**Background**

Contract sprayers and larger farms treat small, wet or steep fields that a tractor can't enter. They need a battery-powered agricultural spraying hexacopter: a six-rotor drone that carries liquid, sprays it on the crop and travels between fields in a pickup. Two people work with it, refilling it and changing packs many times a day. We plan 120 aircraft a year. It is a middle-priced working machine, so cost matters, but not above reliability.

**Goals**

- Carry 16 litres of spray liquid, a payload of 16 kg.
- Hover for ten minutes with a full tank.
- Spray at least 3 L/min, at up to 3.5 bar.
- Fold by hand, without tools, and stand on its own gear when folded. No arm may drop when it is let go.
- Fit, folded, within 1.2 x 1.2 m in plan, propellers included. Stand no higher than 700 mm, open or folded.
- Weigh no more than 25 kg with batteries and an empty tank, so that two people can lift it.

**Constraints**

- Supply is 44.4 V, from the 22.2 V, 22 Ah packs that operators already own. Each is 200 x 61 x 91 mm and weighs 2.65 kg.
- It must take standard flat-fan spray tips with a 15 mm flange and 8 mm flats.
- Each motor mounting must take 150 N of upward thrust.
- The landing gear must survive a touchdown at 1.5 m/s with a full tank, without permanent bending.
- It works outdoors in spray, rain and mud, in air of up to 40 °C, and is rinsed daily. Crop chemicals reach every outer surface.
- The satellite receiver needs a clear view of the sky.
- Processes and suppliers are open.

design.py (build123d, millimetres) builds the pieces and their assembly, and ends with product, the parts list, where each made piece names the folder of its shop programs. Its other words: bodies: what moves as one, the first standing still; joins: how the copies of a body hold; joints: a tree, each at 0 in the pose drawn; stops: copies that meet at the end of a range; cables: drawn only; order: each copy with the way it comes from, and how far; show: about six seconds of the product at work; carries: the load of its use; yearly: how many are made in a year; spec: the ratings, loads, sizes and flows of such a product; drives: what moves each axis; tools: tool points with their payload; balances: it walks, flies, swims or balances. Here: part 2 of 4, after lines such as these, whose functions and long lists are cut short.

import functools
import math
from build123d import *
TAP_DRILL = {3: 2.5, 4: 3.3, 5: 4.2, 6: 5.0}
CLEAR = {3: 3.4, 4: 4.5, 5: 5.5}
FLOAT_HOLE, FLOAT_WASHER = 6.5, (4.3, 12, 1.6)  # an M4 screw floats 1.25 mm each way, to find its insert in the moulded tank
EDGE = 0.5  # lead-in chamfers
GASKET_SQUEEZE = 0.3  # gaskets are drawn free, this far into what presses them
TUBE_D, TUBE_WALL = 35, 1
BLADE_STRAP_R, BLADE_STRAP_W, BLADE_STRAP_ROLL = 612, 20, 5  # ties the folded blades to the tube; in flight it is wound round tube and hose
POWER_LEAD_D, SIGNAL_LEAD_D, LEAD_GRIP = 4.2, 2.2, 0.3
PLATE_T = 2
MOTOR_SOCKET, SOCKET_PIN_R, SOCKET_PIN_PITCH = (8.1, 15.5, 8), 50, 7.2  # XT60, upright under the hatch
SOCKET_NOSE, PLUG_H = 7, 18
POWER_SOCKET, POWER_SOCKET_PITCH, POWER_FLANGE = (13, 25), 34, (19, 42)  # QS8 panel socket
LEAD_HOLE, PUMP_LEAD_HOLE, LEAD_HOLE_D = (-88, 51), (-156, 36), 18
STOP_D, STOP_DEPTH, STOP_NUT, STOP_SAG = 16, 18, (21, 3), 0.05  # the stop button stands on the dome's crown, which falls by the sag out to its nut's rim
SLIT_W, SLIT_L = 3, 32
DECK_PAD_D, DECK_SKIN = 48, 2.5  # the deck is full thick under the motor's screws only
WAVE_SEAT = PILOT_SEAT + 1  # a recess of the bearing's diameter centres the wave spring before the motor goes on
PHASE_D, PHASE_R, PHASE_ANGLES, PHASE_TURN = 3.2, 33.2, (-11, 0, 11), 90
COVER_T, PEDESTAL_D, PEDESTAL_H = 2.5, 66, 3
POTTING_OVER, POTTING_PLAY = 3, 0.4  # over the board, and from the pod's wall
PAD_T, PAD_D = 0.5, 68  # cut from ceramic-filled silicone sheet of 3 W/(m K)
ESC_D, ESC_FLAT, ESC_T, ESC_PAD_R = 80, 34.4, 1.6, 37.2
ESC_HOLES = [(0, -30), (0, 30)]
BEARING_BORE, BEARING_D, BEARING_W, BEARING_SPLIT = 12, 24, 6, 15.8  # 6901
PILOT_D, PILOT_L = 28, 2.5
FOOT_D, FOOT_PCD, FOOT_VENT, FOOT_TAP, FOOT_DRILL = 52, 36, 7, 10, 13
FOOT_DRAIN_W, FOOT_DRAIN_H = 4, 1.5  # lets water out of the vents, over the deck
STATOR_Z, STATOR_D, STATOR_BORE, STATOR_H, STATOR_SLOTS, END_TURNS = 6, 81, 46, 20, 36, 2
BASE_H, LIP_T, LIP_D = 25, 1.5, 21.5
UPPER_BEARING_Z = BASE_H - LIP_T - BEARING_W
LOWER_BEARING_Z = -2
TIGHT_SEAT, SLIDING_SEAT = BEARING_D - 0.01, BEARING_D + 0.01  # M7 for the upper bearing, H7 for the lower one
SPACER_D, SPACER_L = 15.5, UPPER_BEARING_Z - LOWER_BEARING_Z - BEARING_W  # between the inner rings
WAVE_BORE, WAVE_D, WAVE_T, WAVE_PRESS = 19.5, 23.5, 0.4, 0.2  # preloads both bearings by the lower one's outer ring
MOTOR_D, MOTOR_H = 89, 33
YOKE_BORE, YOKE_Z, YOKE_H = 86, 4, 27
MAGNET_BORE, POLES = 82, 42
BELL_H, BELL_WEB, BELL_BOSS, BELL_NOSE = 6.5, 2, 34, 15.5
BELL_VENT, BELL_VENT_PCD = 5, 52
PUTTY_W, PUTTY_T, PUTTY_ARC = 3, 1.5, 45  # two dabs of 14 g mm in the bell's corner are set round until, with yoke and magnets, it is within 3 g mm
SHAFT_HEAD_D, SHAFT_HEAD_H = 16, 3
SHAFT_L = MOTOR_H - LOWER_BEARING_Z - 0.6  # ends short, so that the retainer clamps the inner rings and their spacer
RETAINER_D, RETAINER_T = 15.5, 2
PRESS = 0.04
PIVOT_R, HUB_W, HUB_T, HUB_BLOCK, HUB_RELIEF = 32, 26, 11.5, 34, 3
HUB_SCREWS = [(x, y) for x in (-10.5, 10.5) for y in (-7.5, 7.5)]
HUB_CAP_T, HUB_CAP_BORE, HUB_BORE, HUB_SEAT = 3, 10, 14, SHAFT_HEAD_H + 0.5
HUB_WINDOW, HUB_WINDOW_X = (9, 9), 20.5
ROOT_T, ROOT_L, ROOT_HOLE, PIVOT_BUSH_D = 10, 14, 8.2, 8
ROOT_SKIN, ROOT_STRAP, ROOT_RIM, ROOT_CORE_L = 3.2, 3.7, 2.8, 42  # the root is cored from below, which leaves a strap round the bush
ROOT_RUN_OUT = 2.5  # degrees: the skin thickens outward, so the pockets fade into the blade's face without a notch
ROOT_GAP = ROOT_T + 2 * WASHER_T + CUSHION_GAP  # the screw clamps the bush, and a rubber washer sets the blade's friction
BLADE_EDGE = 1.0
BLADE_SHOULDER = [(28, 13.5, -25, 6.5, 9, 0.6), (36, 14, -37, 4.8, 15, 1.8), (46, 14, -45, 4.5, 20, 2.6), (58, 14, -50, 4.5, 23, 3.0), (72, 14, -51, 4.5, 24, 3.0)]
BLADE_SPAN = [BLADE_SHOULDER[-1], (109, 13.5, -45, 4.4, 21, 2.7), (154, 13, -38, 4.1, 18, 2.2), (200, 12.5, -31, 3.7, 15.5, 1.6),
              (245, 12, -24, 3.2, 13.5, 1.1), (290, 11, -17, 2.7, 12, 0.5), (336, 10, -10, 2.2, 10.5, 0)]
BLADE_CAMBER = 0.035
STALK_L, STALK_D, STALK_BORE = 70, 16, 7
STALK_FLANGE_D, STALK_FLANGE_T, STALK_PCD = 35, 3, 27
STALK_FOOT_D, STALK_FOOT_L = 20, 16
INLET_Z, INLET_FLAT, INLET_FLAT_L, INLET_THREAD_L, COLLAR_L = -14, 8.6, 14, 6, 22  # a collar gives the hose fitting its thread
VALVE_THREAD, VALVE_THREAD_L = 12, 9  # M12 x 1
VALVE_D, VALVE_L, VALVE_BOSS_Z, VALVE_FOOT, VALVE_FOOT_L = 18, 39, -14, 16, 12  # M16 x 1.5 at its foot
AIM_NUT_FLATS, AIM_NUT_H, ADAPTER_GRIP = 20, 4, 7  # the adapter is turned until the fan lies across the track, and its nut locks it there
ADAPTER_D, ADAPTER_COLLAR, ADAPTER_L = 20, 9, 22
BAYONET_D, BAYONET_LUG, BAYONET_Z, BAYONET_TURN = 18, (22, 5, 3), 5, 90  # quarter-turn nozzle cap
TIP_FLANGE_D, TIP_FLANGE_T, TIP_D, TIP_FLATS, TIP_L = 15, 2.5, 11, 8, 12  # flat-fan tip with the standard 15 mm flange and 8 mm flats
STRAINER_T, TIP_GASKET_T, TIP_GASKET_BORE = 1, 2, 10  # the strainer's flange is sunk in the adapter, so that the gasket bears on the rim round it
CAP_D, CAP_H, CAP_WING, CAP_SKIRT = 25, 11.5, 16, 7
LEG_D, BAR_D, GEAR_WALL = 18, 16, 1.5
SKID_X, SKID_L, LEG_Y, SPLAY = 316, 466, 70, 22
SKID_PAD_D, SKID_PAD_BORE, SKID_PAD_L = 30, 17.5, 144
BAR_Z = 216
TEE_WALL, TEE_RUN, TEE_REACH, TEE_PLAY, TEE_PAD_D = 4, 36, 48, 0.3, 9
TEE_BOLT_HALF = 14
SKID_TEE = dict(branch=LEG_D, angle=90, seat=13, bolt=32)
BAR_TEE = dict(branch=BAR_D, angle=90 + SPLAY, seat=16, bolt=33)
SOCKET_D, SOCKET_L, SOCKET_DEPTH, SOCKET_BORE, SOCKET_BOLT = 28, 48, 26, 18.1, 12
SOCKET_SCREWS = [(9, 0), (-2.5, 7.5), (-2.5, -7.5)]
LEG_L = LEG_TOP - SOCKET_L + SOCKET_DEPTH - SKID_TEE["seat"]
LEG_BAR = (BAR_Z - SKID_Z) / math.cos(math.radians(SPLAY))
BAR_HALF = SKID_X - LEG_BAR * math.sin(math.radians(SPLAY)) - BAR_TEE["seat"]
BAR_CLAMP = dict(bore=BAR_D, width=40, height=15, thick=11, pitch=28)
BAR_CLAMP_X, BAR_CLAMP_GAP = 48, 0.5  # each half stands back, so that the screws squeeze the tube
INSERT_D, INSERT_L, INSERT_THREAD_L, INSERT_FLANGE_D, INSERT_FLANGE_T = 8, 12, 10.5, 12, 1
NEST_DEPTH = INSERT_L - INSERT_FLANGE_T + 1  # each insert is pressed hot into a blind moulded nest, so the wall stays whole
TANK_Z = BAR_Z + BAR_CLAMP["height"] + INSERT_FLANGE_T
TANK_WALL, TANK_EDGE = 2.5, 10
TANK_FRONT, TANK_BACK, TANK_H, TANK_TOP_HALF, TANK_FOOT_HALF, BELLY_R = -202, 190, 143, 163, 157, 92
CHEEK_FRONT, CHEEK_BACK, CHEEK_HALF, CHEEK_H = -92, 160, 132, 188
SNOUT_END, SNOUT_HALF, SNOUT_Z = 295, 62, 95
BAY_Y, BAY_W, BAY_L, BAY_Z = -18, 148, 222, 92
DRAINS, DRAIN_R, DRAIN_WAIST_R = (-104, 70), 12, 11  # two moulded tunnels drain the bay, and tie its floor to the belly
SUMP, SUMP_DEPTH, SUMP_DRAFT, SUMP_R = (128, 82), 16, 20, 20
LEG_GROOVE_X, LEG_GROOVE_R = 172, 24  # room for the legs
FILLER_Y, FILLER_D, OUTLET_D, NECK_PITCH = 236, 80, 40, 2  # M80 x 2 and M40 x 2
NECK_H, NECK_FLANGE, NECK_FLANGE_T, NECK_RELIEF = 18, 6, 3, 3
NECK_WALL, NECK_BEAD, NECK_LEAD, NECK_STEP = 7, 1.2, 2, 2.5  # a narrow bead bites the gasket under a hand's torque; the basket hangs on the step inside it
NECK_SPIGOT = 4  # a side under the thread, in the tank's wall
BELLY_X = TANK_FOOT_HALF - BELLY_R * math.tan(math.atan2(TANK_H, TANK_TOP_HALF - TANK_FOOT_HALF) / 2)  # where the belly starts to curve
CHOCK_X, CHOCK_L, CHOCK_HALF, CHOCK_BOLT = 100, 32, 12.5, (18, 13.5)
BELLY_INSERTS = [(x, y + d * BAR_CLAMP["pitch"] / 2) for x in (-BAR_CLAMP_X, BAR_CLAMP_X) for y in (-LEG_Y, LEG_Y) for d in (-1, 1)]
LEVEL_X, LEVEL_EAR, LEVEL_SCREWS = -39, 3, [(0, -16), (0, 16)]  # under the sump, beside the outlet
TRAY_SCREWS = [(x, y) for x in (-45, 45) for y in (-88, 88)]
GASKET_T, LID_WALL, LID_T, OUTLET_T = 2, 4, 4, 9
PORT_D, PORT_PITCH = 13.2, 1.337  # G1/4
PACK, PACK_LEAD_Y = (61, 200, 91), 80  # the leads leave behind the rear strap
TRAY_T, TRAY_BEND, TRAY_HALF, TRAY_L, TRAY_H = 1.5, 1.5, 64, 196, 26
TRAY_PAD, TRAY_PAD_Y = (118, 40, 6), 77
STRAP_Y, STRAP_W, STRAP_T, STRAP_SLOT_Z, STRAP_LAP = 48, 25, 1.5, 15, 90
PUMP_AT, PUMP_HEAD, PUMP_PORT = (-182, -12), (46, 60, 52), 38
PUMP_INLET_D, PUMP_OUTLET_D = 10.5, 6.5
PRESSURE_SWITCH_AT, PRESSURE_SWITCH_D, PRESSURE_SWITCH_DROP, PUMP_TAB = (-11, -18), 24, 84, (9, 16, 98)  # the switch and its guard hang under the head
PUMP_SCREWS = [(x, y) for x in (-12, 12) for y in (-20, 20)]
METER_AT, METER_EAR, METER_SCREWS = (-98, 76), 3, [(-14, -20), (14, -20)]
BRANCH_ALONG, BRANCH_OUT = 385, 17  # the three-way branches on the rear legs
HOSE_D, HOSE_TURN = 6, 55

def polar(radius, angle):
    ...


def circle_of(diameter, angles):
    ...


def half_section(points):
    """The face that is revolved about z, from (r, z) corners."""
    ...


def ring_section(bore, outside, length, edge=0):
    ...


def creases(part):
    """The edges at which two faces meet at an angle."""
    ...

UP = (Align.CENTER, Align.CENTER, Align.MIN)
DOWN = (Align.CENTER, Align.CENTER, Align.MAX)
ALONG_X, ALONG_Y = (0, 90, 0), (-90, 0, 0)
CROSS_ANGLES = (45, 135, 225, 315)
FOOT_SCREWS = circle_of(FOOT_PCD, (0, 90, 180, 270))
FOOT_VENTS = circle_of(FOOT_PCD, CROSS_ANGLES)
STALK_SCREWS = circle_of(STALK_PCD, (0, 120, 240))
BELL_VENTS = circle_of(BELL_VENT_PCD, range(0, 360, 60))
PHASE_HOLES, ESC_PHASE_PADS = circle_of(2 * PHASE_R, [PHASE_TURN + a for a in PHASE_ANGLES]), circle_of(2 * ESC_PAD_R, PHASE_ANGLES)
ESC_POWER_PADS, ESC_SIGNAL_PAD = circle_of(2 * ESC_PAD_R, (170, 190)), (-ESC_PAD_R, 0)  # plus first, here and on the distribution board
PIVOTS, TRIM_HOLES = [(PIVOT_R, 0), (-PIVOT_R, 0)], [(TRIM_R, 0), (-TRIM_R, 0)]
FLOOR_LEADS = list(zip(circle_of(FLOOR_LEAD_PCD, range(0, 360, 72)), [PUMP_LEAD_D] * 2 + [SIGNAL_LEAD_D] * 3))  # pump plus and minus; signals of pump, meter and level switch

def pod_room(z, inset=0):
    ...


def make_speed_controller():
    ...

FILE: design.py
def make_controller_potting():
    """Poured in a dam on the cover once the leads are on: it buries the board and both ends of every joint. z = 0 under the board."""
    floor = -PAD_T - PEDESTAL_H
    room = pod_room(floor, POTTING_PLAY)
    with BuildPart() as potting:
        extrude(room, amount=ESC_T + POTTING_OVER - floor)
        with Locations((0, 0, floor)):
            Cylinder(PEDESTAL_D / 2, PEDESTAL_H, align=UP, mode=Mode.SUBTRACT)
        Cylinder(PAD_D / 2, PAD_T, align=DOWN, mode=Mode.SUBTRACT)
        add(make_speed_controller(), mode=Mode.SUBTRACT)
        with Locations(*ESC_HOLES):
            Cylinder(BUTTON_HEADS[3][0] / 2, ESC_T + BUTTON_HEADS[3][1], align=UP, mode=Mode.SUBTRACT)
        for pads, d in ((ESC_POWER_PADS, POWER_LEAD_D), (ESC_PHASE_PADS, PHASE_D), ([ESC_SIGNAL_PAD], SIGNAL_LEAD_D)):
            with Locations(*pads):
                Cylinder(d / 2, ESC_T + POTTING_OVER, align=UP, mode=Mode.SUBTRACT)
    return potting.part


# ======== Motors

BASE_SECTION = [(BEARING_D / 2 + EDGE, -PILOT_L), (PILOT_D / 2 - 0.02 - EDGE, -PILOT_L), (PILOT_D / 2 - 0.02, EDGE - PILOT_L), (PILOT_D / 2 - 0.02, 0),
                (FOOT_D / 2, 0), (FOOT_D / 2, STATOR_Z), (STATOR_BORE / 2 - 0.02, STATOR_Z), (STATOR_BORE / 2 - 0.02, BASE_H - EDGE),
                (STATOR_BORE / 2 - 0.02 - EDGE, BASE_H), (LIP_D / 2, BASE_H), (LIP_D / 2, BASE_H - LIP_T), (TIGHT_SEAT / 2, BASE_H - LIP_T),
                (TIGHT_SEAT / 2, UPPER_BEARING_Z), (SLIDING_SEAT / 2, UPPER_BEARING_Z - EDGE), (SLIDING_SEAT / 2, EDGE - PILOT_L)]


def make_motor_base():
    with BuildPart() as base:
        revolve(half_section(BASE_SECTION))
        with Locations(*FOOT_VENTS):
            Cylinder(FOOT_VENT / 2, BASE_H, align=UP, mode=Mode.SUBTRACT)
        with PolarLocations(FOOT_PCD / 2, len(FOOT_VENTS), CROSS_ANGLES[0]):
            Box(FOOT_D / 2, FOOT_DRAIN_W, FOOT_DRAIN_H, align=(Align.MIN, Align.CENTER, Align.MIN), mode=Mode.SUBTRACT)
        with Locations(*FOOT_SCREWS):
            Cylinder(2, FOOT_TAP, align=UP, mode=Mode.SUBTRACT)
            Cylinder(TAP_DRILL[4] / 2, FOOT_DRILL, align=UP, mode=Mode.SUBTRACT)
    return base.part


SPACER_SECTION = ring_section(BEARING_BORE + 0.1, SPACER_D, SPACER_L, 0.3)


def make_bearing_spacer():
    with BuildPart() as spacer:
        revolve(half_section(SPACER_SECTION))
    return spacer.part


def make_wave_spring():
    """Three waves, drawn into the ring that they press."""
    rise = (WAVE_SEAT + LOWER_BEARING_Z + WAVE_PRESS - WAVE_T) / 2
    wave = lambda d: Edge.make_spline([(*polar(d / 2, a), rise * (1 + math.cos(math.radians(3 * a)))) for a in range(0, 360, 15)], periodic=True)
    with BuildPart() as spring:
        extrude(Face.make_surface_from_curves(wave(WAVE_BORE), wave(WAVE_D)), amount=WAVE_T, dir=(0, 0, 1))
    return spring.part


def make_stator():
    with BuildPart() as stator:
        with BuildSketch():
            Circle(STATOR_D / 2)
            Circle(STATOR_BORE / 2, mode=Mode.SUBTRACT)
            with PolarLocations(STATOR_D / 2, STATOR_SLOTS, 180 / STATOR_SLOTS):
                Rectangle(24, 1.2, mode=Mode.SUBTRACT)
        extrude(amount=STATOR_H)
        with BuildSketch(Plane.XY.offset(-END_TURNS)):
            with PolarLocations(STATOR_D / 2 - 6.5, STATOR_SLOTS):
                Rectangle(10, 3.6)
        extrude(amount=STATOR_H + 2 * END_TURNS)
    return stator.part


def make_magnet_set():
    with BuildPart() as magnets:
        with BuildSketch():
            Circle(YOKE_BORE / 2 - 0.03)
            Circle(MAGNET_BORE / 2, mode=Mode.SUBTRACT)
            with PolarLocations(MAGNET_BORE / 2, POLES):
                Rectangle(2.6, 1, mode=Mode.SUBTRACT)
        extrude(amount=STATOR_H)
    return magnets.part


YOKE_SECTION = [(YOKE_BORE / 2, 0), (MOTOR_D / 2 - 0.3, 0), (MOTOR_D / 2, 0.3), (MOTOR_D / 2, YOKE_H - 0.3), (MOTOR_D / 2 - 0.3, YOKE_H), (YOKE_BORE / 2, YOKE_H)]


def make_rotor_yoke():
    with BuildPart() as yoke:
        revolve(half_section(YOKE_SECTION))
    return yoke.part


BELL_DEPTH = MOTOR_H - BASE_H + LIP_T  # from its top down to the upper bearing
BELL_SECTION = [(BEARING_BORE / 2 + 0.3, 0), (MOTOR_D / 2 - 1.2, 0), (MOTOR_D / 2, -1.2), (MOTOR_D / 2, -BELL_WEB), (YOKE_BORE / 2 - 0.02, -BELL_WEB),
                (YOKE_BORE / 2 - 0.02, EDGE - BELL_H), (YOKE_BORE / 2 - 0.02 - EDGE, -BELL_H), (BELL_NOSE / 2, -BELL_H), (BELL_NOSE / 2, -BELL_DEPTH),
                (BEARING_BORE / 2, -BELL_DEPTH), (BEARING_BORE / 2, -0.3)]


def make_motor_bell():
    with BuildPart() as bell:
        revolve(half_section(BELL_SECTION))
        with BuildSketch(Plane.XY.offset(-BELL_H)):
            Circle(MAGNET_BORE / 2)
            Circle(BELL_BOSS / 2, mode=Mode.SUBTRACT)
        extrude(amount=BELL_H - BELL_WEB, mode=Mode.SUBTRACT)
        with Locations(*HUB_SCREWS):
            Hole(1.5)
        with Locations(*BELL_VENTS):
            Hole(BELL_VENT / 2)
    return bell.part


def make_balancing_putty():
    """z = 0 on the bell's top."""
    with BuildPart() as dab:
        revolve(half_section([(r, z - BELL_WEB - PUTTY_T) for r, z in ring_section(MAGNET_BORE - 2 * PUTTY_W, MAGNET_BORE, PUTTY_T)]), revolution_arc=PUTTY_ARC)
    return dab.part


SHAFT_SECTION = [(0, SHAFT_HEAD_H), (SHAFT_HEAD_D / 2 - 0.02 - EDGE, SHAFT_HEAD_H), (SHAFT_HEAD_D / 2 - 0.02, SHAFT_HEAD_H - EDGE), (SHAFT_HEAD_D / 2 - 0.02, 0),
                 ((BEARING_BORE + PRESS) / 2, 0), ((BEARING_BORE + PRESS) / 2, 1.5 - BELL_DEPTH), (BEARING_BORE / 2, 0.5 - BELL_DEPTH),
                 (BEARING_BORE / 2, EDGE - SHAFT_L), (BEARING_BORE / 2 - EDGE, -SHAFT_L), (0, -SHAFT_L)]
SHAFT_TAP, SHAFT_DRILL = 10, 13


def make_motor_shaft():
    with BuildPart() as shaft:
        revolve(half_section(SHAFT_SECTION))
        with Locations((0, 0, -SHAFT_L)):
            Cylinder(2.5, SHAFT_TAP, align=UP, mode=Mode.SUBTRACT)
            Cylinder(TAP_DRILL[5] / 2, SHAFT_DRILL, align=UP, mode=Mode.SUBTRACT)
    return shaft.part


RETAINER_SECTION = ring_section(CLEAR[5], RETAINER_D, RETAINER_T, 0.3)


def make_shaft_retainer():
    with BuildPart() as retainer:
        revolve(half_section(RETAINER_SECTION))
    return retainer.part


# ======== Propellers

def make_propeller_hub():
    with BuildPart() as hub:
        with BuildSketch():
            SlotCenterToCenter(2 * PIVOT_R, HUB_W)
        extrude(amount=HUB_T)
        Box(HUB_BLOCK, HUB_W, HUB_T + ROOT_GAP, align=UP)
        with Locations((-HUB_BLOCK / 2 - PIVOT_R / 2, 0), (HUB_BLOCK / 2 + PIVOT_R / 2, 0)):
            Box(PIVOT_R, HUB_W, HUB_RELIEF, align=UP, mode=Mode.SUBTRACT)
        Cylinder(SHAFT_HEAD_D / 2, HUB_SEAT, align=UP, mode=Mode.SUBTRACT)
        Hole(HUB_BORE / 2)
        with Locations(*HUB_SCREWS):
            Hole(CLEAR[3] / 2)
        with Locations(*PIVOTS):
            Hole(2.5)
        with Locations(*TRIM_HOLES):
            Hole(2)
    return hub.part


def make_hub_cap():
    with BuildPart() as cap:
        with BuildSketch() as outline:
            Polygon(*[(x * s, y * s) for s in (1, -1) for x, y in ((-PIVOT_R - 9, -7), (-HUB_BLOCK / 2, -HUB_W / 2), (HUB_BLOCK / 2, -HUB_W / 2), (PIVOT_R + 9, -7))], align=None)
            fillet(outline.vertices(), 7)
            Circle(HUB_CAP_BORE / 2, mode=Mode.SUBTRACT)
            with Locations((-HUB_WINDOW_X, 0), (HUB_WINDOW_X, 0)):
                RectangleRounded(*HUB_WINDOW, 2, mode=Mode.SUBTRACT)
            with Locations(*HUB_SCREWS):
                Circle(CLEAR[3] / 2, mode=Mode.SUBTRACT)
            with Locations(*PIVOTS):
                Circle(CLEAR[5] / 2, mode=Mode.SUBTRACT)
        extrude(amount=HUB_CAP_T)
    return cap.part


PIVOT_BUSH_SECTION = ring_section(5.1, PIVOT_BUSH_D, ROOT_GAP, 0.3)


def make_blade_bush():
    with BuildPart() as bush:
        revolve(half_section(PIVOT_BUSH_SECTION))
    return bush.part


CHORD_STEPS = (0, 0.04, 0.12, 0.25, 0.4, 0.6, 0.8, 1)


def camber_point(row, u):
    """At the share u of the chord, from the leading edge."""
    x, lead, trail, _, pitch, rise = row
    y = lead + (trail - lead) * u
    return Vector(x, y, rise + y * math.tan(math.radians(pitch)) + 4 * BLADE_CAMBER * (lead - trail) * u * (1 - u) * bool(pitch))


def blade_line(row, side):
    """Points from the leading to the trailing edge, on the back (1) or the face (-1). A row without pitch is a plain bar."""
    thick, pitch = row[3:5]
    swell = lambda u: 2.6 * math.sqrt(u) * (1 - u) if pitch else 1
    return [camber_point(row, u) + (0, 0, side * (BLADE_EDGE + (thick - BLADE_EDGE) * swell(u)) / 2) for u in CHORD_STEPS]


def blade_section(row):
    back, face = blade_line(row, 1), blade_line(row, -1)
    return Wire([Edge.make_spline(back, parameters=list(CHORD_STEPS)), Edge.make_line(back[-1], face[-1]),
                 Edge.make_spline(face[::-1], parameters=[1 - u for u in CHORD_STEPS[::-1]]), Edge.make_line(face[0], back[0])])


BLADE_NECK = [(ROOT_L, HUB_W / 2, -HUB_W / 2, ROOT_T, 0, 0), BLADE_SHOULDER[0]]


@functools.cache
def blade_body():
    with BuildPart() as body:
        with BuildSketch():
            Circle(HUB_W / 2)
            Rectangle(ROOT_L, HUB_W, align=(Align.MIN, Align.CENTER))
        extrude(amount=ROOT_T / 2, both=True)
        for rows in (BLADE_NECK, BLADE_SHOULDER, BLADE_SPAN):
            add(Solid.make_loft([blade_section(row) for row in rows]))
    return body.part


@functools.cache
def blade_cores():
    """The pockets under the root, up to its skin, and the pivot's hole."""
    strap, rim, (x, _, trail, *_) = ROOT_HOLE / 2 + ROOT_STRAP, HUB_W / 2 - ROOT_RIM, BLADE_SHOULDER[0]
    with BuildPart() as cores:
        with BuildSketch(Plane.XY.offset(-ROOT_T)):
            Circle(rim)
            Polygon((0, -rim), (ROOT_L + 1, -rim), (x + 1, trail + ROOT_RIM), (ROOT_CORE_L, trail + ROOT_RIM), (ROOT_CORE_L, rim), (0, rim), align=None)
            with Locations((ROOT_CORE_L, 0)):
                SlotCenterToCenter(2 * ROOT_CORE_L, 2 * strap, mode=Mode.SUBTRACT)
            Rectangle(ROOT_CORE_L, ROOT_HOLE - 0.1, align=(Align.MIN, Align.CENTER))
        extrude(amount=1.5 * ROOT_T, taper=0.7)
        with Locations((0, 0, -ROOT_SKIN)):
            add(blade_body(), rotation=(0, ROOT_RUN_OUT, 0), mode=Mode.INTERSECT)
        Cylinder(ROOT_HOLE / 2, ROOT_T)
    return cores.part


@functools.cache
def make_blade_ccw():
    with BuildPart() as blade:
        add(blade_body())
        add(blade_cores(), mode=Mode.SUBTRACT)
    return blade.part


def make_blade_cw():
    with BuildPart() as blade:
        add(make_blade_ccw())
        mirror(about=Plane.XZ, mode=Mode.REPLACE)
    return blade.part


# ======== Nozzles

STALK_SECTION = [(0, 0), (STALK_FLANGE_D / 2, 0), (STALK_FLANGE_D / 2, EDGE - STALK_FLANGE_T), (STALK_FLANGE_D / 2 - EDGE, -STALK_FLANGE_T),
                 (STALK_FOOT_D / 2, -STALK_FLANGE_T), (STALK_FOOT_D / 2, -COLLAR_L), (STALK_D / 2, -COLLAR_L - 3),
                 (STALK_D / 2, STALK_FOOT_L + 5 - STALK_L), (STALK_FOOT_D / 2, STALK_FOOT_L - STALK_L), (STALK_FOOT_D / 2, EDGE - STALK_L), (STALK_FOOT_D / 2 - EDGE, -STALK_L), (0, -STALK_L)]
STALK_TAP, STALK_TAP_DRILL, STALK_DEPTH = 11, 13, STALK_L - 10


def make_nozzle_stalk():
    with BuildPart() as stalk:
        revolve(half_section(STALK_SECTION))
        with Locations((0, 0, -STALK_L)):
            Cylinder(VALVE_THREAD / 2, STALK_TAP, align=UP, mode=Mode.SUBTRACT)
            Cylinder(VALVE_THREAD / 2 - 0.5, STALK_TAP_DRILL, align=UP, mode=Mode.SUBTRACT)
            Cylinder(STALK_BORE / 2, STALK_DEPTH, align=UP, mode=Mode.SUBTRACT)
        with Locations(*STALK_SCREWS):
            Cylinder(CLEAR[3] / 2, STALK_FLANGE_T, align=DOWN, mode=Mode.SUBTRACT)
        with Locations((-INLET_FLAT - 1, 0, INLET_Z)):
            Box(2, STALK_D, INLET_FLAT_L, mode=Mode.SUBTRACT)
        with Locations((0, 0, INLET_Z)):
            Cylinder(3, STALK_D, rotation=ALONG_X, align=DOWN, mode=Mode.SUBTRACT)
    return stalk.part


def make_stalk_fitting():
    with BuildPart() as fitting:
        revolve(half_section([(1.5, -INLET_THREAD_L), (3, -INLET_THREAD_L), (3, 0), (6, 0), (6, 12), (4.5, 12), (4.5, 13), (6, 13), (6, 15), (HOSE_D / 2, 15), (HOSE_D / 2, 4), (1.5, 4)]))
    return fitting.part


def make_drip_stop_valve():
    with BuildPart() as valve:
        revolve(half_section([(0, VALVE_THREAD_L), (VALVE_THREAD / 2, VALVE_THREAD_L), (VALVE_THREAD / 2, 0), (VALVE_D / 2, 0), (VALVE_D / 2, VALVE_FOOT_L - VALVE_L),
                              (VALVE_FOOT / 2, VALVE_FOOT_L - VALVE_L), (VALVE_FOOT / 2, -VALVE_L), (0, -VALVE_L)]))
        with Locations((0, 0, VALVE_BOSS_Z)):
            Cylinder(8.5, 20, rotation=ALONG_X, align=UP)
        with BuildSketch(Plane.YZ.offset(18)):
            with Locations((0, VALVE_BOSS_Z)):
                Circle(12)
                with PolarLocations(12, 6):
                    Rectangle(4, 3)
        extrude(amount=15)
        with Locations((33, 0, VALVE_BOSS_Z)):
            Cone(9, 6, 10, rotation=ALONG_X, align=UP)
        Hole(2.25)
        with Locations((0, 0, -VALVE_L)):
            Cylinder(5.5, VALVE_FOOT_L, align=UP, mode=Mode.SUBTRACT)
    return valve.part


def make_aim_nut():
    with BuildPart() as nut:
        with BuildSketch():
            RegularPolygon(AIM_NUT_FLATS / 2, 6, major_radius=False)
        extrude(amount=AIM_NUT_H)
        Hole(VALVE_FOOT / 2)
    return nut.part


def make_cap_adapter():
    """z = 0 on its sealing face, at the bottom."""
    with BuildPart() as adapter:
        Cylinder(BAYONET_D / 2, ADAPTER_L, align=UP)
        with Locations((0, 0, BAYONET_Z)):
            Box(*BAYONET_LUG, align=UP)
        Cylinder(BAYONET_LUG[0] / 2, ADAPTER_L, align=UP, mode=Mode.INTERSECT)
        with BuildSketch(Plane.XY.offset(ADAPTER_L)):
            RegularPolygon(ADAPTER_D / 2, 6, major_radius=False)
        extrude(amount=-ADAPTER_COLLAR)
        Hole(5.5)
        Cylinder(TIP_FLANGE_D / 2 + 0.1, STRAINER_T, align=UP, mode=Mode.SUBTRACT)
        with Locations((0, 0, ADAPTER_L)):
            Cylinder(VALVE_FOOT / 2, ADAPTER_GRIP + 1.5, align=DOWN, mode=Mode.SUBTRACT)
    return adapter.part


def make_tip_strainer():
    with BuildPart() as strainer:
        revolve(half_section([(4, 0), (TIP_FLANGE_D / 2, 0), (TIP_FLANGE_D / 2, STRAINER_T), (5, STRAINER_T), (5, 18), (2, 18), (2, 17), (4, 17)]))
    return strainer.part


def make_spray_tip():
    with BuildPart() as tip:
        revolve(half_section([(3, 0), (TIP_FLANGE_D / 2, 0), (TIP_FLANGE_D / 2, -TIP_FLANGE_T), (TIP_D / 2, -TIP_FLANGE_T), (TIP_D / 2, 2 - TIP_L),
                              (TIP_D / 2 - 2, -TIP_L), (0.75, -TIP_L), (0.75, 4 - TIP_L), (3, 6 - TIP_L)]))
        with Locations((0, 0, -TIP_L)):
            Box(TIP_D, 2.4, 2.4, rotation=(45, 0, 0), mode=Mode.SUBTRACT)
        with Locations(*[(0, d * (TIP_FLATS + TIP_D) / 2, -TIP_FLANGE_T) for d in (-1, 1)]):
            Box(TIP_D, TIP_D, TIP_L, align=DOWN, mode=Mode.SUBTRACT)
    return tip.part


CAP_SHOULDER = TIP_GASKET_T - GASKET_SQUEEZE  # under the adapter's face; level with the tip's flange, it presses the gasket on the adapter's rim
CAP_FLOOR = CAP_SHOULDER + TIP_FLANGE_T


def make_nozzle_cap():
    """Its slot keys the tip's flats. The lugs come in by two grooves, and make their quarter turn in two blind pockets."""
    r, bore, pocket = CAP_D / 2, BAYONET_D / 2 + 0.2, TIP_FLANGE_D / 2 + 0.15
    reach, width, high = BAYONET_LUG
    with BuildPart() as cap:
        revolve(half_section([(bore, CAP_H), (r, CAP_H), (r, -2), (r - 1, -CAP_FLOOR - 1), (9, -CAP_FLOOR - 3), (8, -CAP_FLOOR - CAP_SKIRT), (0, -CAP_FLOOR - CAP_SKIRT),
                              (0, -CAP_FLOOR), (pocket, -CAP_FLOOR), (pocket, -CAP_SHOULDER), (bore, -CAP_SHOULDER)]))
        with BuildSketch(Plane.XY.offset(CAP_H)):
            with PolarLocations((CAP_WING + r - 1) / 2, 2, 135):
                Rectangle(CAP_WING - r + 1, 2.6)
        extrude(amount=-CAP_H - 2)
        with BuildSketch():
            Circle(TIP_D / 2 + 0.2)
            Rectangle(CAP_D, TIP_FLATS + 0.2, mode=Mode.INTERSECT)
        extrude(amount=-CAP_FLOOR - CAP_SKIRT, mode=Mode.SUBTRACT)
        with BuildSketch(Plane.XY.offset(BAYONET_Z)):
            Circle(reach / 2 + 0.2)
            Rectangle(width + 0.4, CAP_D, mode=Mode.INTERSECT)
        extrude(amount=CAP_H, mode=Mode.SUBTRACT)
        with BuildSketch(Plane.XY.offset(BAYONET_Z)):
            Circle(reach / 2 + 0.2)
            with PolarLocations(math.sqrt(2) * (width / 2 + 0.2), 2, 135, rotate=True):
                Rectangle(CAP_D, CAP_D, rotation=-45, align=Align.MIN, mode=Mode.SUBTRACT)
        extrude(amount=high + 0.3, mode=Mode.SUBTRACT)
    return cap.part


# ======== Landing gear

LEG_HOLES = [(SKID_TEE["bolt"] - SKID_TEE["seat"], ALONG_X), (LEG_BAR - SKID_TEE["seat"], ALONG_Y), (LEG_L - SOCKET_DEPTH + SOCKET_BOLT, ALONG_Y)]
SKID_HOLES = [(SKID_L / 2 + d * LEG_Y, ALONG_X) for d in (-1, 1)]
BAR_HOLES = [(BAR_HALF + d * (BAR_HALF - BAR_TEE["bolt"] + BAR_TEE["seat"]), ALONG_Y) for d in (-1, 1)]


def gear_tube(diameter, length, holes):
    with BuildPart() as tube:
        revolve(half_section(ring_section(diameter - 2 * GEAR_WALL, diameter, length)))
        for z, way in holes:
            with Locations((0, 0, z)):
                Cylinder(CLEAR[3] / 2, 2 * diameter, rotation=way, mode=Mode.SUBTRACT)
    return tube.part


def make_leg():
    return gear_tube(LEG_D, LEG_L, LEG_HOLES)


def make_skid():
    return gear_tube(LEG_D, SKID_L, SKID_HOLES)


def make_crossbar():
    return gear_tube(BAR_D, 2 * BAR_HALF, BAR_HOLES)


def make_skid_pad():
    with BuildPart() as pad:
        revolve(half_section(ring_section(SKID_PAD_BORE, SKID_PAD_D, SKID_PAD_L)))
    return pad.part


def make_tube_plug():
    with BuildPart() as plug:
        r = LEG_D / 2 - GEAR_WALL
        revolve(half_section([(0, 3), (LEG_D / 2 - 2, 3), (LEG_D / 2, 1.5), (LEG_D / 2, 0), (r + 0.3, 0), (r + 0.3, -10), (r - 0.3, -11), (r - 1.5, -11), (r - 1.5, 0), (0, 0)]))
    return plug.part


def branch_plane(angle):
    """Looks along a tee's branch, which lies in the xy plane."""
    return Plane(origin=(0, 0, 0), x_dir=(0, 0, 1), z_dir=(*polar(1, angle), 0))


def tee(branch, angle, seat, bolt):
    """One tube runs through along x, and the other ends in the branch."""
    with BuildPart() as body:
        Cylinder(LEG_D / 2 + TEE_WALL, TEE_RUN, rotation=ALONG_X)
        with Locations(branch_plane(angle)):
            Cylinder(branch / 2 + TEE_WALL - 0.1, TEE_REACH, align=UP)
        with Locations((0, 0), polar(bolt, angle)):
            Cylinder(TEE_PAD_D / 2, 2 * TEE_BOLT_HALF)
            Hole(CLEAR[3] / 2)
        Cylinder((LEG_D + TEE_PLAY) / 2, TEE_RUN, rotation=ALONG_X, mode=Mode.SUBTRACT)
        with Locations(branch_plane(angle).offset(seat)):
            Cylinder((branch + TEE_PLAY) / 2, TEE_REACH - seat, align=UP, mode=Mode.SUBTRACT)
            Cylinder(branch / 2 - GEAR_WALL, seat, align=DOWN, mode=Mode.SUBTRACT)
    return body.part


def make_skid_tee():
    return tee(**SKID_TEE)


def make_bar_tee():
    return tee(**BAR_TEE)


SOCKET_TOP = Plane.XY.offset(SOCKET_L).rotated((0, SPLAY, 0))
SOCKET_TAP, SOCKET_DRILL = 9, 11.5
SOCKET_SECTION = [(0, SOCKET_DEPTH), (SOCKET_BORE / 2, SOCKET_DEPTH), (SOCKET_BORE / 2, EDGE), (SOCKET_BORE / 2 + EDGE, 0), (SOCKET_D / 2 - 1, 0), (SOCKET_D / 2, 1),
                  (SOCKET_D / 2, SOCKET_L + 10), (0, SOCKET_L + 10)]

def make_leg_socket():
    with BuildPart() as socket:
        revolve(half_section(SOCKET_SECTION))
        split(bisect_by=SOCKET_TOP, keep=Keep.BOTTOM)
        with Locations(SOCKET_TOP):
            with Locations(*SOCKET_SCREWS):
                Cylinder(2, SOCKET_TAP, align=DOWN, mode=Mode.SUBTRACT)
                Cylinder(TAP_DRILL[4] / 2, SOCKET_DRILL, align=DOWN, mode=Mode.SUBTRACT)
        with Locations((0, 0, SOCKET_BOLT)):
            Cylinder(CLEAR[3] / 2, 2 * SOCKET_D, rotation=ALONG_Y, mode=Mode.SUBTRACT)
    return socket.part


# ======== Tank, batteries and pump

BAY_INSERTS = [(x, y + BAY_Y) for x, y in TRAY_SCREWS]
LOWER_INSERTS = [(x, y, 0) for x, y in BELLY_INSERTS] + [(LEVEL_X + x, y, -SUMP_DEPTH) for x, y in LEVEL_SCREWS]


@functools.cache
def tank_body(w=0.0):
    """The tank filled solid; with a wall w, the room inside it."""
    with BuildPart() as body:
        with BuildSketch(Plane.XZ.offset(-TANK_FRONT - w)) as belly:
            Polygon((w - TANK_TOP_HALF, TANK_H - w), (w - TANK_FOOT_HALF, w), (TANK_FOOT_HALF - w, w), (TANK_TOP_HALF - w, TANK_H - w), align=None)
            fillet(belly.vertices().group_by(Axis.Y)[0], BELLY_R - w)
        extrude(amount=TANK_FRONT - TANK_BACK + 2 * w)
        fillet(creases(body.part), TANK_EDGE - w)
        with BuildPart() as cheeks:
            side = [(CHEEK_HALF - w, CHEEK_FRONT + w), (CHEEK_HALF - w, CHEEK_BACK - w), (SNOUT_HALF - w, CHEEK_BACK - w), (SNOUT_HALF - w, SNOUT_END - w)]
            with BuildSketch(Plane.XY.offset(SNOUT_Z + w)) as plan:
                Polygon(*side, *[(-x, y) for x, y in side[::-1]], align=None)
                fillet([v for v in plan.vertices() if abs(v.X) < SNOUT_HALF + 1 and v.Y < TANK_BACK], 12 + w)
                fillet(plan.vertices().group_by(Axis.Y)[-1], 50 - w)
                fillet([v for v in plan.vertices() if abs(v.X) > CHEEK_HALF - 10], 16 - w)
            extrude(amount=CHEEK_H - SNOUT_Z - 2 * w)
            fillet(creases(cheeks.part), TANK_EDGE - w)
        with BuildPart() as sump:
            with BuildSketch(Plane.XY.offset(w)):
                inset = w * math.tan(math.radians(45 - SUMP_DRAFT / 2))
                RectangleRounded(SUMP[0] - 2 * inset, SUMP[1] - 2 * inset, SUMP_R - inset)
            extrude(amount=-SUMP_DEPTH, taper=SUMP_DRAFT)
            fillet(sump.edges().group_by(Axis.Z)[0], 6 - w)
        fillet(creases(body.part), 5 + w)
        with Locations(*[(x, y) for x in (-LEG_GROOVE_X, LEG_GROOVE_X) for y in (-LEG_Y, LEG_Y)]):
            Cylinder(LEG_GROOVE_R + w, CHEEK_H, align=UP, mode=Mode.SUBTRACT)
        fillet(creases(body.part), 6 - w)
        with BuildPart(mode=Mode.SUBTRACT) as bay:
            with BuildSketch(Plane.XY.offset(BAY_Z - w)):
                with Locations((0, BAY_Y)):
                    RectangleRounded(BAY_W + 2 * w, BAY_L + 2 * w, 12 + w)
            extrude(amount=CHEEK_H - BAY_Z + 10, taper=-2)
            fillet(bay.edges().group_by(Axis.Z)[0], 5 + w)
        with Locations(*[(0, y, BAY_Z / 2) for y in DRAINS]):
            Cone(DRAIN_WAIST_R + w, DRAIN_R + w, BAY_Z / 2, align=UP, mode=Mode.SUBTRACT)
            Cone(DRAIN_R + w, DRAIN_WAIST_R + w, BAY_Z / 2, align=DOWN, mode=Mode.SUBTRACT)
        fillet(creases(body.part), 4 - w)
        with BuildPart(mode=Mode.SUBTRACT) as nests:
            with Locations(*LOWER_INSERTS, *[(x, y, BAY_Z) for x, y in BAY_INSERTS]):
                Cylinder(INSERT_D / 2 + w, 2 * (NEST_DEPTH + w))
            if w:
                fillet(nests.edges().filter_by(GeomType.CIRCLE), w)
        if w:
            fillet(creases(body.part), w / 2)
    return body.part


def make_tank():
    with BuildPart() as tank:
        add(tank_body())
        add(tank_body(TANK_WALL), mode=Mode.SUBTRACT)
        with Locations((0, FILLER_Y, CHEEK_H)):
            Cylinder(FILLER_D / 2 - NECK_SPIGOT, 4 * TANK_WALL, mode=Mode.SUBTRACT)
        with Locations((0, 0, -SUMP_DEPTH)):
            Cylinder(OUTLET_D / 2 - NECK_SPIGOT, 4 * TANK_WALL, mode=Mode.SUBTRACT)
    return tank.part


def make_tank_chock():
    """Slid along a crossbar until it bears on the belly's curve, and pinched there. The four carry the liquid; the inserts only hold the tank down."""
    axis = TANK_Z - BAR_Z + BELLY_R
    with BuildPart() as chock:
        with BuildSketch(Plane.YZ):
            Circle(CHOCK_HALF)
            Rectangle(2 * CHOCK_HALF, axis, align=(Align.CENTER, Align.MIN))
            Circle((BAR_D + TEE_PLAY) / 2, mode=Mode.SUBTRACT)
            Rectangle(SLIT_W, axis, align=(Align.CENTER, Align.MIN), mode=Mode.SUBTRACT)
        extrude(amount=CHOCK_L)
        with Locations((BELLY_X - CHOCK_X, 0, axis)):
            Cylinder(BELLY_R + 0.05, 4 * CHOCK_HALF, rotation=ALONG_Y, mode=Mode.SUBTRACT)
            Box(4 * BELLY_R, 4 * CHOCK_HALF, BELLY_R, mode=Mode.SUBTRACT)
        with Locations((CHOCK_BOLT[0], 0, CHOCK_BOLT[1])):
            Cylinder(CLEAR[3] / 2, 4 * CHOCK_HALF, rotation=ALONG_Y, mode=Mode.SUBTRACT)
    return chock.part


def neck_section(neck):
    """A threaded neck, spin-welded by its flange on the tank's face at z = 0."""
    r, spigot, root = neck / 2, neck / 2 - NECK_SPIGOT - 0.1, neck / 2 - 0.7 * NECK_PITCH
    bore, bead = r - NECK_WALL, r - NECK_LEAD - NECK_BEAD
    return [(bead, NECK_H), (r - NECK_LEAD, NECK_H), (r, NECK_H - NECK_LEAD), (r, NECK_FLANGE_T + NECK_RELIEF), (root, NECK_FLANGE_T + NECK_RELIEF), (root, NECK_FLANGE_T),
            (r + NECK_FLANGE, NECK_FLANGE_T), (r + NECK_FLANGE, 0), (spigot, 0), (spigot, EDGE - TANK_WALL), (spigot - EDGE, -TANK_WALL), (bore, -TANK_WALL),
            (bore, NECK_H - NECK_STEP), (bead, NECK_H - NECK_STEP)]


def make_filler_neck():
    with BuildPart() as neck:
        revolve(half_section(neck_section(FILLER_D)))
    return neck.part


def make_outlet_neck():
    with BuildPart() as neck:
        revolve(half_section(neck_section(OUTLET_D)))
    return neck.part


LID_DEPTH, LID_RELIEF, LID_TURNS, VENT_D = 15, 4, 7, 6
RELIEF_D, RELIEF_HOLES, UMBRELLA_D = 2, [(-6, 0), (6, 0)], 18


def lid_section(neck, top, hole):
    """A screw cap, mouth down, with z = 0 where it bears on its gasket."""
    r, big = neck / 2, neck / 2 + LID_WALL
    return [(hole / 2, top), (big - 1.5, top), (big, top - 1.5), (big, EDGE - LID_DEPTH), (big - EDGE, -LID_DEPTH), (r + EDGE, -LID_DEPTH), (r, EDGE - LID_DEPTH), (r, 0), (hole / 2, 0)]


def make_filler_cap():
    with BuildPart() as lid:
        revolve(half_section(lid_section(FILLER_D, LID_T, VENT_D)))
        with Locations(*RELIEF_HOLES):
            Hole(RELIEF_D / 2)
    return lid.part


def make_outlet_cap():
    with BuildPart() as lid:
        revolve(half_section(lid_section(OUTLET_D, OUTLET_T, PORT_D)))
    return lid.part


def gasket(bore, outside, thick):
    with BuildPart() as ring:
        with BuildSketch():
            Circle(outside / 2)
            Circle(bore / 2, mode=Mode.SUBTRACT)
        extrude(amount=thick)
    return ring.part


def make_filler_gasket():
    return gasket(FILLER_D - 2 * NECK_WALL, FILLER_D + 2 * GASKET_SQUEEZE, GASKET_T)  # stays in the cap, behind its thread


def make_outlet_gasket():
    return gasket(OUTLET_D - 2 * NECK_WALL, OUTLET_D - 1, GASKET_T)


def make_tip_gasket():
    return gasket(TIP_GASKET_BORE, BAYONET_D, TIP_GASKET_T)


def make_vent_valve():
    """The duckbill lets air in as the tank empties, and the umbrella over the relief holes lets it out at 0.02 bar."""
    stem = VENT_D / 2 + 0.25  # drawn free
    with BuildPart() as vent:
        revolve(half_section([(0.5, -LID_T - 6), (1.8, -LID_T - 6), (stem + 0.5, -LID_T - 1), (stem + 0.5, -LID_T), (stem, -LID_T), (stem, 0),
                              (UMBRELLA_D / 2, 0), (UMBRELLA_D / 2, 0.6), (stem, 2), (1.5, 2), (1.5, -LID_T)]))
    return vent.part


def make_filler_basket():
    """z = 0 under its rim; the mesh in its windows isn't drawn."""
    r, depth = FILLER_D / 2 - NECK_WALL - 0.5, 45
    with BuildPart() as basket:
        revolve(half_section([(0, -depth), (r - 4, -depth), (r, 0), (r + 3.8, 0), (r + 3.8, 1.5), (r - 1.2, 1.5), (r - 5.2, 1.2 - depth), (0, 1.2 - depth)]))
        with Locations((0, 0, -depth / 2)):
            with PolarLocations(r, 6):
                Box(16, 22, depth - 10, mode=Mode.SUBTRACT)
    return basket.part


ELBOW_DROP, COCK_DROP, COCK_STEM = 14, 38, 14


def make_outlet_elbow():
    with BuildPart() as elbow:
        Cylinder(PORT_D / 2, OUTLET_T - 1, align=UP)
        with BuildSketch():
            RegularPolygon(9.5, 6, major_radius=False)
        extrude(amount=-4)
        Cylinder(8, COCK_DROP, align=DOWN)
        with Locations((0, 0, -ELBOW_DROP)):
            Cylinder(9, 26, rotation=ALONG_X, align=UP)
            Cylinder(4, 26, rotation=ALONG_X, align=UP, mode=Mode.SUBTRACT)
            Cylinder(4, 2 * ELBOW_DROP, align=UP, mode=Mode.SUBTRACT)
        with Locations((26, 0, -ELBOW_DROP)):
            Cylinder(6, 14, rotation=ALONG_X, align=DOWN, mode=Mode.SUBTRACT)
        with Locations((0, 0, -COCK_DROP)):
            Cylinder(9, COCK_STEM, align=UP)
            Cylinder(6, COCK_STEM, align=UP, mode=Mode.SUBTRACT)
            Cylinder(3, COCK_DROP, align=UP, mode=Mode.SUBTRACT)
    return elbow.part


def make_drain_cock():
    """Drawn shut; z = 0 on its shoulder, under the elbow. A hose on its spout leads leftover chemical away."""
    with BuildPart() as cock:
        revolve(half_section([(3, COCK_STEM), (6, COCK_STEM), (6, 0), (9, 0), (9, -18), (6, -18), (6, -28), (3, -28), (3, -14), (0, -14), (0, -4), (3, -4)]))
        with Locations((0, 0, -9)):
            Cylinder(3, 14, rotation=ALONG_Y, align=DOWN)
        with Locations((4, -14, -9)):
            Box(30, 3, 8, align=(Align.MAX, Align.CENTER, Align.CENTER))
    return cock.part


def make_tank_strainer():
    with BuildPart() as strainer:
        revolve(half_section([(3, -7), (4, -7), (4, 0), (11, 0), (11, 20), (3.5, 20), (3.5, 19), (10, 19), (10, 1.5), (3, 1.5)]))
        with Locations((0, 0, 8)):
            Box(24, 4, 12, mode=Mode.SUBTRACT)
            Box(4, 24, 12, mode=Mode.SUBTRACT)
    return strainer.part


def make_level_switch():
    with BuildPart() as switch:
        Box(18, 42, LEVEL_EAR, align=DOWN)
        Box(18, 20, 9, align=DOWN)
        Box(18, 18, INSERT_FLANGE_T, align=UP)  # the sensing face, against the tank's wall
        with BuildSketch():
            with Locations(*LEVEL_SCREWS):
                SlotOverall(FLOAT_HOLE, CLEAR[4], rotation=90)
        extrude(amount=-LEVEL_EAR, mode=Mode.SUBTRACT)
    return switch.part


STRAP_SLOT = (STRAP_W + 2, 4)


def make_battery_tray():
    with BuildPart() as tray:
        with BuildSketch(Plane.XZ) as channel:
            Rectangle(2 * (TRAY_HALF + TRAY_T), TRAY_H, align=(Align.CENTER, Align.MIN))
            fillet(channel.vertices().group_by(Axis.Y)[0], TRAY_BEND + TRAY_T)
            with Locations((0, TRAY_T + TRAY_H)):
                RectangleRounded(2 * TRAY_HALF, 2 * TRAY_H, TRAY_BEND, mode=Mode.SUBTRACT)
        extrude(amount=TRAY_L / 2, both=True)
        with BuildSketch():
            with GridLocations(20, 1, 6, 1):
                SlotOverall(46, 10, rotation=90)
            with Locations(*TRAY_SCREWS):
                Circle(FLOAT_HOLE / 2)
        extrude(amount=TRAY_T, mode=Mode.SUBTRACT)
        with BuildSketch(Plane.YZ):
            with Locations((-STRAP_Y, STRAP_SLOT_Z), (STRAP_Y, STRAP_SLOT_Z)):
                RectangleRounded(*STRAP_SLOT, 1)
        extrude(amount=2 * TRAY_HALF, both=True, mode=Mode.SUBTRACT)
    return tray.part


def make_tray_pad():
    with BuildPart() as pad:
        with BuildSketch():
            RectangleRounded(*TRAY_PAD[:2], 4)
            with Locations(*[(x, TRAY_PAD[1] / 2) for x, y in TRAY_SCREWS if y > 0]):
                SlotCenterToCenter(2 * (TRAY_PAD_Y + TRAY_PAD[1] / 2 - TRAY_SCREWS[-1][1]), 15, rotation=90, mode=Mode.SUBTRACT)  # round the tray's screws and washers
        extrude(amount=TRAY_PAD[2])
    return pad.part


def make_battery_pack():
    with BuildPart() as pack:
        Box(*PACK, align=UP)
        fillet(pack.edges(), 3)
    return pack.part


def make_pack_end():
    with BuildPart() as end:
        with BuildSketch(Plane.XZ):
            RectangleRounded(PACK[0] - 9, PACK[2] - 16, 14)
        extrude(amount=1.5)
    return end.part


def make_battery_strap():
    """Looped through the tray's slots at both ends; it closes on top of the packs, where a hand has room."""
    t, top, low = STRAP_T, TRAY_T + TRAY_PAD[2] + PACK[2], STRAP_SLOT_Z + STRAP_SLOT[1] / 2
    inner, outer = PACK[0], TRAY_HALF + TRAY_T
    side = [(inner, top), (inner, low - t), (outer + t, low - t), (outer + t, 2 * TRAY_H), (inner + t + 0.4, 2 * TRAY_H + 10), (inner + t + 0.4, 2 * TRAY_H + 7),
            (outer, 2 * TRAY_H - 0.5), (outer, low), (inner + t, low), (inner + t, top + t)]
    with BuildPart() as strap:
        with BuildSketch(Plane.XZ):
            Polygon(*side, *[(-x, z) for x, z in side[::-1]], align=None)
        extrude(amount=STRAP_W / 2, both=True)
        with Locations((0, 0, top + t)):
            Box(STRAP_LAP, STRAP_W, t, align=UP)
    return strap.part


PUMP_HOLES = [(PUMP_AT[0] + x, PUMP_AT[1] + y) for x, y in PUMP_SCREWS]
METER_HOLES = [(METER_AT[0] + x, METER_AT[1] + y) for x, y in METER_SCREWS]


def make_pump_plate():
    edge, end = LEG_Y + BAR_CLAMP["width"] / 2 + 3, PUMP_AT[0] - 20
    with BuildPart() as plate:
        with BuildSketch() as outline:
            Polygon((BAR_CLAMP_X + 9, -edge), (BAR_CLAMP_X + 9, edge), (-130, edge), (end, 18), (end, -42), (-BAR_CLAMP_X - 12, -edge), align=None)
            fillet(outline.vertices(), 6)
            RectangleRounded(72, 150, 14, mode=Mode.SUBTRACT)
            with Locations((-106, 0)):
                RectangleRounded(84, 66, 14, mode=Mode.SUBTRACT)
            with Locations(*BELLY_INSERTS):
                Circle(FLOAT_HOLE / 2, mode=Mode.SUBTRACT)
            with Locations(*PUMP_HOLES):
                Circle(CLEAR[4] / 2, mode=Mode.SUBTRACT)
            with Locations(*METER_HOLES):
                Circle(CLEAR[3] / 2, mode=Mode.SUBTRACT)
            with Locations(PUMP_LEAD_HOLE):
                Circle(LEAD_HOLE_D / 2, mode=Mode.SUBTRACT)
        extrude(amount=PLATE_T)
    return plate.part


PUMP_AXIS_Z, PUMP_ROTOR_X, PUMP_ROTOR_L = -PUMP_HEAD[2] / 2, 70, 30


def make_pump():
    """The diaphragm head with its pressure switch, the crank case and the motor's stator; z = 0 on its foot."""
    with BuildPart() as pump:
        Box(*PUMP_HEAD, align=DOWN)
        fillet(pump.edges().filter_by(Axis.X).group_by(Axis.Z)[0], 18)
        with Locations(PRESSURE_SWITCH_AT):
            Cylinder(PRESSURE_SWITCH_D / 2, PRESSURE_SWITCH_DROP, align=DOWN)
            fillet(pump.edges().group_by(Axis.Z)[0], 8)
            with Locations((PRESSURE_SWITCH_D / 2 + 2, 0)):
                Box(*PUMP_TAB, align=DOWN)
        with Locations((0, 0, PUMP_AXIS_Z)):
            Cylinder(23, PUMP_ROTOR_X - 1, rotation=ALONG_X, align=UP)
            Cylinder(17, PUMP_ROTOR_X + 22, rotation=ALONG_X, align=UP)
            Cylinder(8, 2 * PUMP_PORT, rotation=ALONG_Y)
            Cylinder(PUMP_INLET_D / 2, PUMP_PORT, rotation=ALONG_Y, align=UP, mode=Mode.SUBTRACT)
            Cylinder(PUMP_OUTLET_D / 2, PUMP_PORT, rotation=ALONG_Y, align=DOWN, mode=Mode.SUBTRACT)
        with Locations((PUMP_ROTOR_X - 20, 0, PUMP_AXIS_Z)):
            Cylinder(2.5, 50, rotation=ALONG_X, align=UP, mode=Mode.SUBTRACT)
        with Locations(*PUMP_SCREWS):
            Cylinder(2, 9, align=DOWN, mode=Mode.SUBTRACT)
    return pump.part


def make_pump_rotor():
    with BuildPart() as rotor:
        revolve(half_section([(0, -19), (2.47, -19), (2.47, 24), (17.5, 24), (17.5, 0), (21, 0), (21, PUMP_ROTOR_L - 3), (18, PUMP_ROTOR_L), (0, PUMP_ROTOR_L)]))
        with Locations(*[(x, y, PUMP_ROTOR_L) for x, y in circle_of(22, CROSS_ANGLES)]):
            Cylinder(3, 6, align=DOWN, mode=Mode.SUBTRACT)
    return rotor.part


METER_AXIS_Z, METER_HALF, METER_SOCKET = -19, 34, 14  # push-in sockets for 12 mm hose


def make_flow_meter():
    with BuildPart() as meter:
        Box(38, 25, METER_EAR, align=(Align.CENTER, Align.MAX, Align.MAX))
        Cylinder(16, 30, align=DOWN)
        with Locations((0, 0, METER_AXIS_Z)):
            Cylinder(9, 2 * METER_HALF, rotation=ALONG_X)
            Cylinder(4, 2 * METER_HALF, rotation=ALONG_X, mode=Mode.SUBTRACT)
            with Locations((-METER_HALF, 0), (METER_HALF, 0)):
                Cylinder(6, 2 * METER_SOCKET, rotation=ALONG_X, mode=Mode.SUBTRACT)
        with Locations(*METER_SCREWS):
            Cylinder(CLEAR[3] / 2, METER_EAR, align=DOWN, mode=Mode.SUBTRACT)
    return meter.part


FEED_REACH, FEED_HALF, COUPLING_L = 14, 22, 20


def make_feed_tee():
    """Its stem, along y, plugs into the pump's outlet."""
    with BuildPart() as fitting:
        Cylinder(8, 2 * FEED_HALF, rotation=ALONG_X)
        with Locations((FEED_HALF - 4, 0), (4 - FEED_HALF, 0)):
            Cylinder(9.5, 8, rotation=ALONG_X)
        Cylinder(7, FEED_REACH, rotation=ALONG_Y, align=UP)
        Cylinder(PUMP_OUTLET_D / 2, FEED_REACH + 10, rotation=ALONG_Y, align=UP)
        Cylinder(5, 2 * FEED_HALF, rotation=ALONG_X, mode=Mode.SUBTRACT)
        Cylinder(2.5, FEED_REACH + 10, rotation=ALONG_Y, align=UP, mode=Mode.SUBTRACT)
    return fitting.part


def make_feed_coupling():
    with BuildPart() as coupling:
        revolve(half_section([(3.5, -12), (5, -12), (5, 0), (8, 0), (9.5, 2), (9.5, COUPLING_L - 4), (7, COUPLING_L - 3), (7, COUPLING_L), (5, COUPLING_L), (5, 5), (3.5, 5)]))
    return coupling.part


INLET_L = 20


def make_inlet_fitting():
    with BuildPart() as fitting:
        revolve(half_section([(4, -10), (PUMP_INLET_D / 2, -10), (PUMP_INLET_D / 2, 0), (8, 0), (9, 3), (9, INLET_L), (6, INLET_L), (6, 5), (4, 5)]))
    return fitting.part


BRANCH_HALF, BRANCH_PITCH = 22, 13


def make_hose_branch():
    with BuildPart() as branch:
        Cylinder(BRANCH_OUT - LEG_D / 2, BRANCH_HALF, align=DOWN)
        with BuildSketch():
            SlotCenterToCenter(2 * BRANCH_PITCH, 13, rotation=90)
        extrude(amount=BRANCH_HALF)
        Cylinder(5, BRANCH_HALF - 4, align=DOWN, mode=Mode.SUBTRACT)
        with Locations((0, 0, -BRANCH_HALF)):
            Cylinder(5, 6, align=UP, mode=Mode.SUBTRACT)
        Box(4, 2 * BRANCH_PITCH, 6, align=UP, mode=Mode.SUBTRACT)
        with Locations(*[(0, d * BRANCH_PITCH, 2) for d in (-1, 0, 1)]):
            Cylinder(HOSE_D / 2, BRANCH_HALF, align=UP, mode=Mode.SUBTRACT)
    return branch.part


def cable_tie(first, second, apart, thick=1, half=1.8):
    """A band about z round two radii; the second lies along +x."""
    with BuildPart() as tie:
        with BuildSketch():
            for grow, mode in ((thick, Mode.ADD), (0, Mode.SUBTRACT)):
                a = math.degrees(math.acos((first - second) / apart))
                (x0, y0), (x1, y1) = polar(first + grow, a), polar(second + grow, a)
                Circle(first + grow, mode=mode)
                Polygon((x0, -y0), (x1 + apart, -y1), (x1 + apart, y1), (x0, y0), align=None, mode=mode)
                with Locations((apart, 0)):
                    Circle(second + grow, mode=mode)
            with Locations((apart + second, 0)):
                Rectangle(3.5, 4, align=(Align.MIN, Align.CENTER))
        extrude(amount=half, both=True)
    return tie.part


HOSE_OUT = (TUBE_D + HOSE_D) / 2 + 0.2


def make_hose_tie():
    return cable_tie(TUBE_D / 2, HOSE_D / 2 + 0.1, HOSE_OUT)


def make_blade_strap():
    """Drawn as it is wound in flight, in three turns."""
    return cable_tie(TUBE_D / 2, HOSE_D / 2 + 0.1, HOSE_OUT, BLADE_STRAP_ROLL, BLADE_STRAP_W / 2)


def make_branch_tie():
    return cable_tie(LEG_D / 2, BRANCH_OUT - LEG_D / 2, BRANCH_OUT)


# ======== Bought electrics

CONTROLLER, POWER_MODULE, RADIO, RECEIVER_D, RECEIVER_H = (26, 70, 17), (44, 26, 14), (46, 26, 13), 54, 14
TAPE_T = 3


def cased_unit(size):
    with BuildPart() as unit:
        with BuildSketch():
            RectangleRounded(*size[:2], 3)
        extrude(amount=size[2])
        chamfer(unit.edges().group_by(Axis.Z)[-1], 1.5)
    return unit.part


def make_flight_controller():
    with BuildPart() as controller:
        add(cased_unit((46, CONTROLLER[1], CONTROLLER[2])))
        with Locations(*[(d * 23, 0, CONTROLLER[2] / 2) for d in (-1, 1)]):
            Box(8, 52, 8, mode=Mode.SUBTRACT)  # the bays for the keyed signal plugs
    return controller.part


def make_controller_pad():
    with BuildPart() as pad:
        with BuildSketch():
            RectangleRounded(42, 36, 4)
        extrude(amount=TAPE_T)
    return pad.part


def make_satellite_receiver():
    with BuildPart() as puck:
        Cylinder(RECEIVER_D / 2, RECEIVER_H, align=UP)
        fillet(puck.edges().sort_by(Axis.Z)[-1], 5)
    return puck.part


def make_stop_button():
    """It latches when pressed, and is twisted to let go; z = 0 under its collar."""
    r = STOP_D / 2
    with BuildPart() as button:
        revolve(half_section([(0, 14), (11, 14), (12, 13), (12, 7), (7, 7), (7, 2), (10, 2), (10, 0), (r, 0), (r, -STOP_DEPTH), (0, -STOP_DEPTH)]))
    return button.part


def make_motor_socket():
    """z = 0 on the board; its nose looks up."""
    t, w, h = MOTOR_SOCKET
    with BuildPart() as socket:
        Box(t, w, h, align=UP)
        Box(t - 2, w - 2, h + SOCKET_NOSE, align=UP)
    return socket.part


def make_motor_plug():
    """z = 0 on its mouth; with the cover over its solder cups."""
    t, w, _ = MOTOR_SOCKET
    with BuildPart() as plug:
        Box(t, w, PLUG_H, align=UP)
        Box(t - 2, w - 2, SOCKET_NOSE, align=UP, mode=Mode.SUBTRACT)
    return plug.part


def make_battery_socket():
    """z = 0 under its flange, mouth down."""
    with BuildPart() as socket:
        with BuildSketch():
            RectangleRounded(*POWER_FLANGE, 3)
        extrude(amount=6)
        with BuildSketch(Plane.XY.offset(-8)):
            RectangleRounded(*POWER_SOCKET, 2)
        extrude(amount=18)
        with Locations((0, 0, -8)):
            Box(POWER_SOCKET[0] - 3, POWER_SOCKET[1] - 3, 10, align=UP, mode=Mode.SUBTRACT)
        with Locations((0, -POWER_SOCKET_PITCH / 2), (0, POWER_SOCKET_PITCH / 2)):
            Hole(1.5)
    return socket.part


def make_battery_plug():
    with BuildPart() as plug:
        with BuildSketch():
            RectangleRounded(*POWER_SOCKET, 2)
        extrude(amount=-16)
        Box(POWER_SOCKET[0] - 3, POWER_SOCKET[1] - 3, 10, align=UP)
    return plug.part


def make_lead_grommet():
    r = LEAD_HOLE_D / 2
    with BuildPart() as grommet:
        revolve(half_section([(r - 2.5, -2), (r, -2), (r + 0.8, 0), (r, 0), (r, PLATE_T), (r + 2.5, PLATE_T), (r + 2.5, PLATE_T + 2), (r - 2.5, PLATE_T + 2)]))
    return grommet.part


def make_floor_grommet():
    """Closed but for a tight hole for each lead; drawn free."""
    r = LEAD_HOLE_D / 2
    with BuildPart() as grommet:
        revolve(half_section([(0, -2), (r, -2), (r + 0.8, 0), (r + GASKET_SQUEEZE, 0), (r + GASKET_SQUEEZE, PLATE_T), (r + 2.5, PLATE_T), (r + 2.5, PLATE_T + 2), (0, PLATE_T + 2)]))
        for at, d in FLOOR_LEADS:
            with Locations(at):
                Hole((d - LEAD_GRIP) / 2)
    return grommet.part


def make_phase_grommet():
    """z = 0 on the pod's deck; drawn free."""
    r = CLEAR[4] / 2
    with BuildPart() as grommet:
        revolve(half_section([(PHASE_D / 2, -DECK_SKIN - 1), (r + 0.7, -DECK_SKIN - 1), (r + 0.7, -DECK_SKIN), (r + 0.12, -DECK_SKIN), (r + 0.12, 0), (r + 0.4, 0), (r, 1), (PHASE_D / 2, 1)]))
    return grommet.part


# ======== Standard parts

CAP_HEADS = {3: (5.5, 3, 2.5), 4: (7, 4, 3), 5: (8.5, 5, 4)}
BUTTON_HEADS = {3: (5.7, 1.65, 2), 4: (7.6, 2.2, 2.5), 5: (9.5, 2.75, 3)}
LOCKNUTS = {3: (5.5, 2.4, 4), 4: (7, 3.2, 5), 5: (8, 4.7, 6.2)}


@functools.cache
def cap_screw(d, length):
    across, high, key = CAP_HEADS[d]
    with BuildPart() as screw:
        Cylinder(across / 2, high, align=UP)
        Cylinder(d / 2, length, align=DOWN)
        with BuildSketch(Plane.XY.offset(high)):
            RegularPolygon(key / 2, 6, major_radius=False)
        extrude(amount=-0.55 * high, mode=Mode.SUBTRACT)
    return screw.part
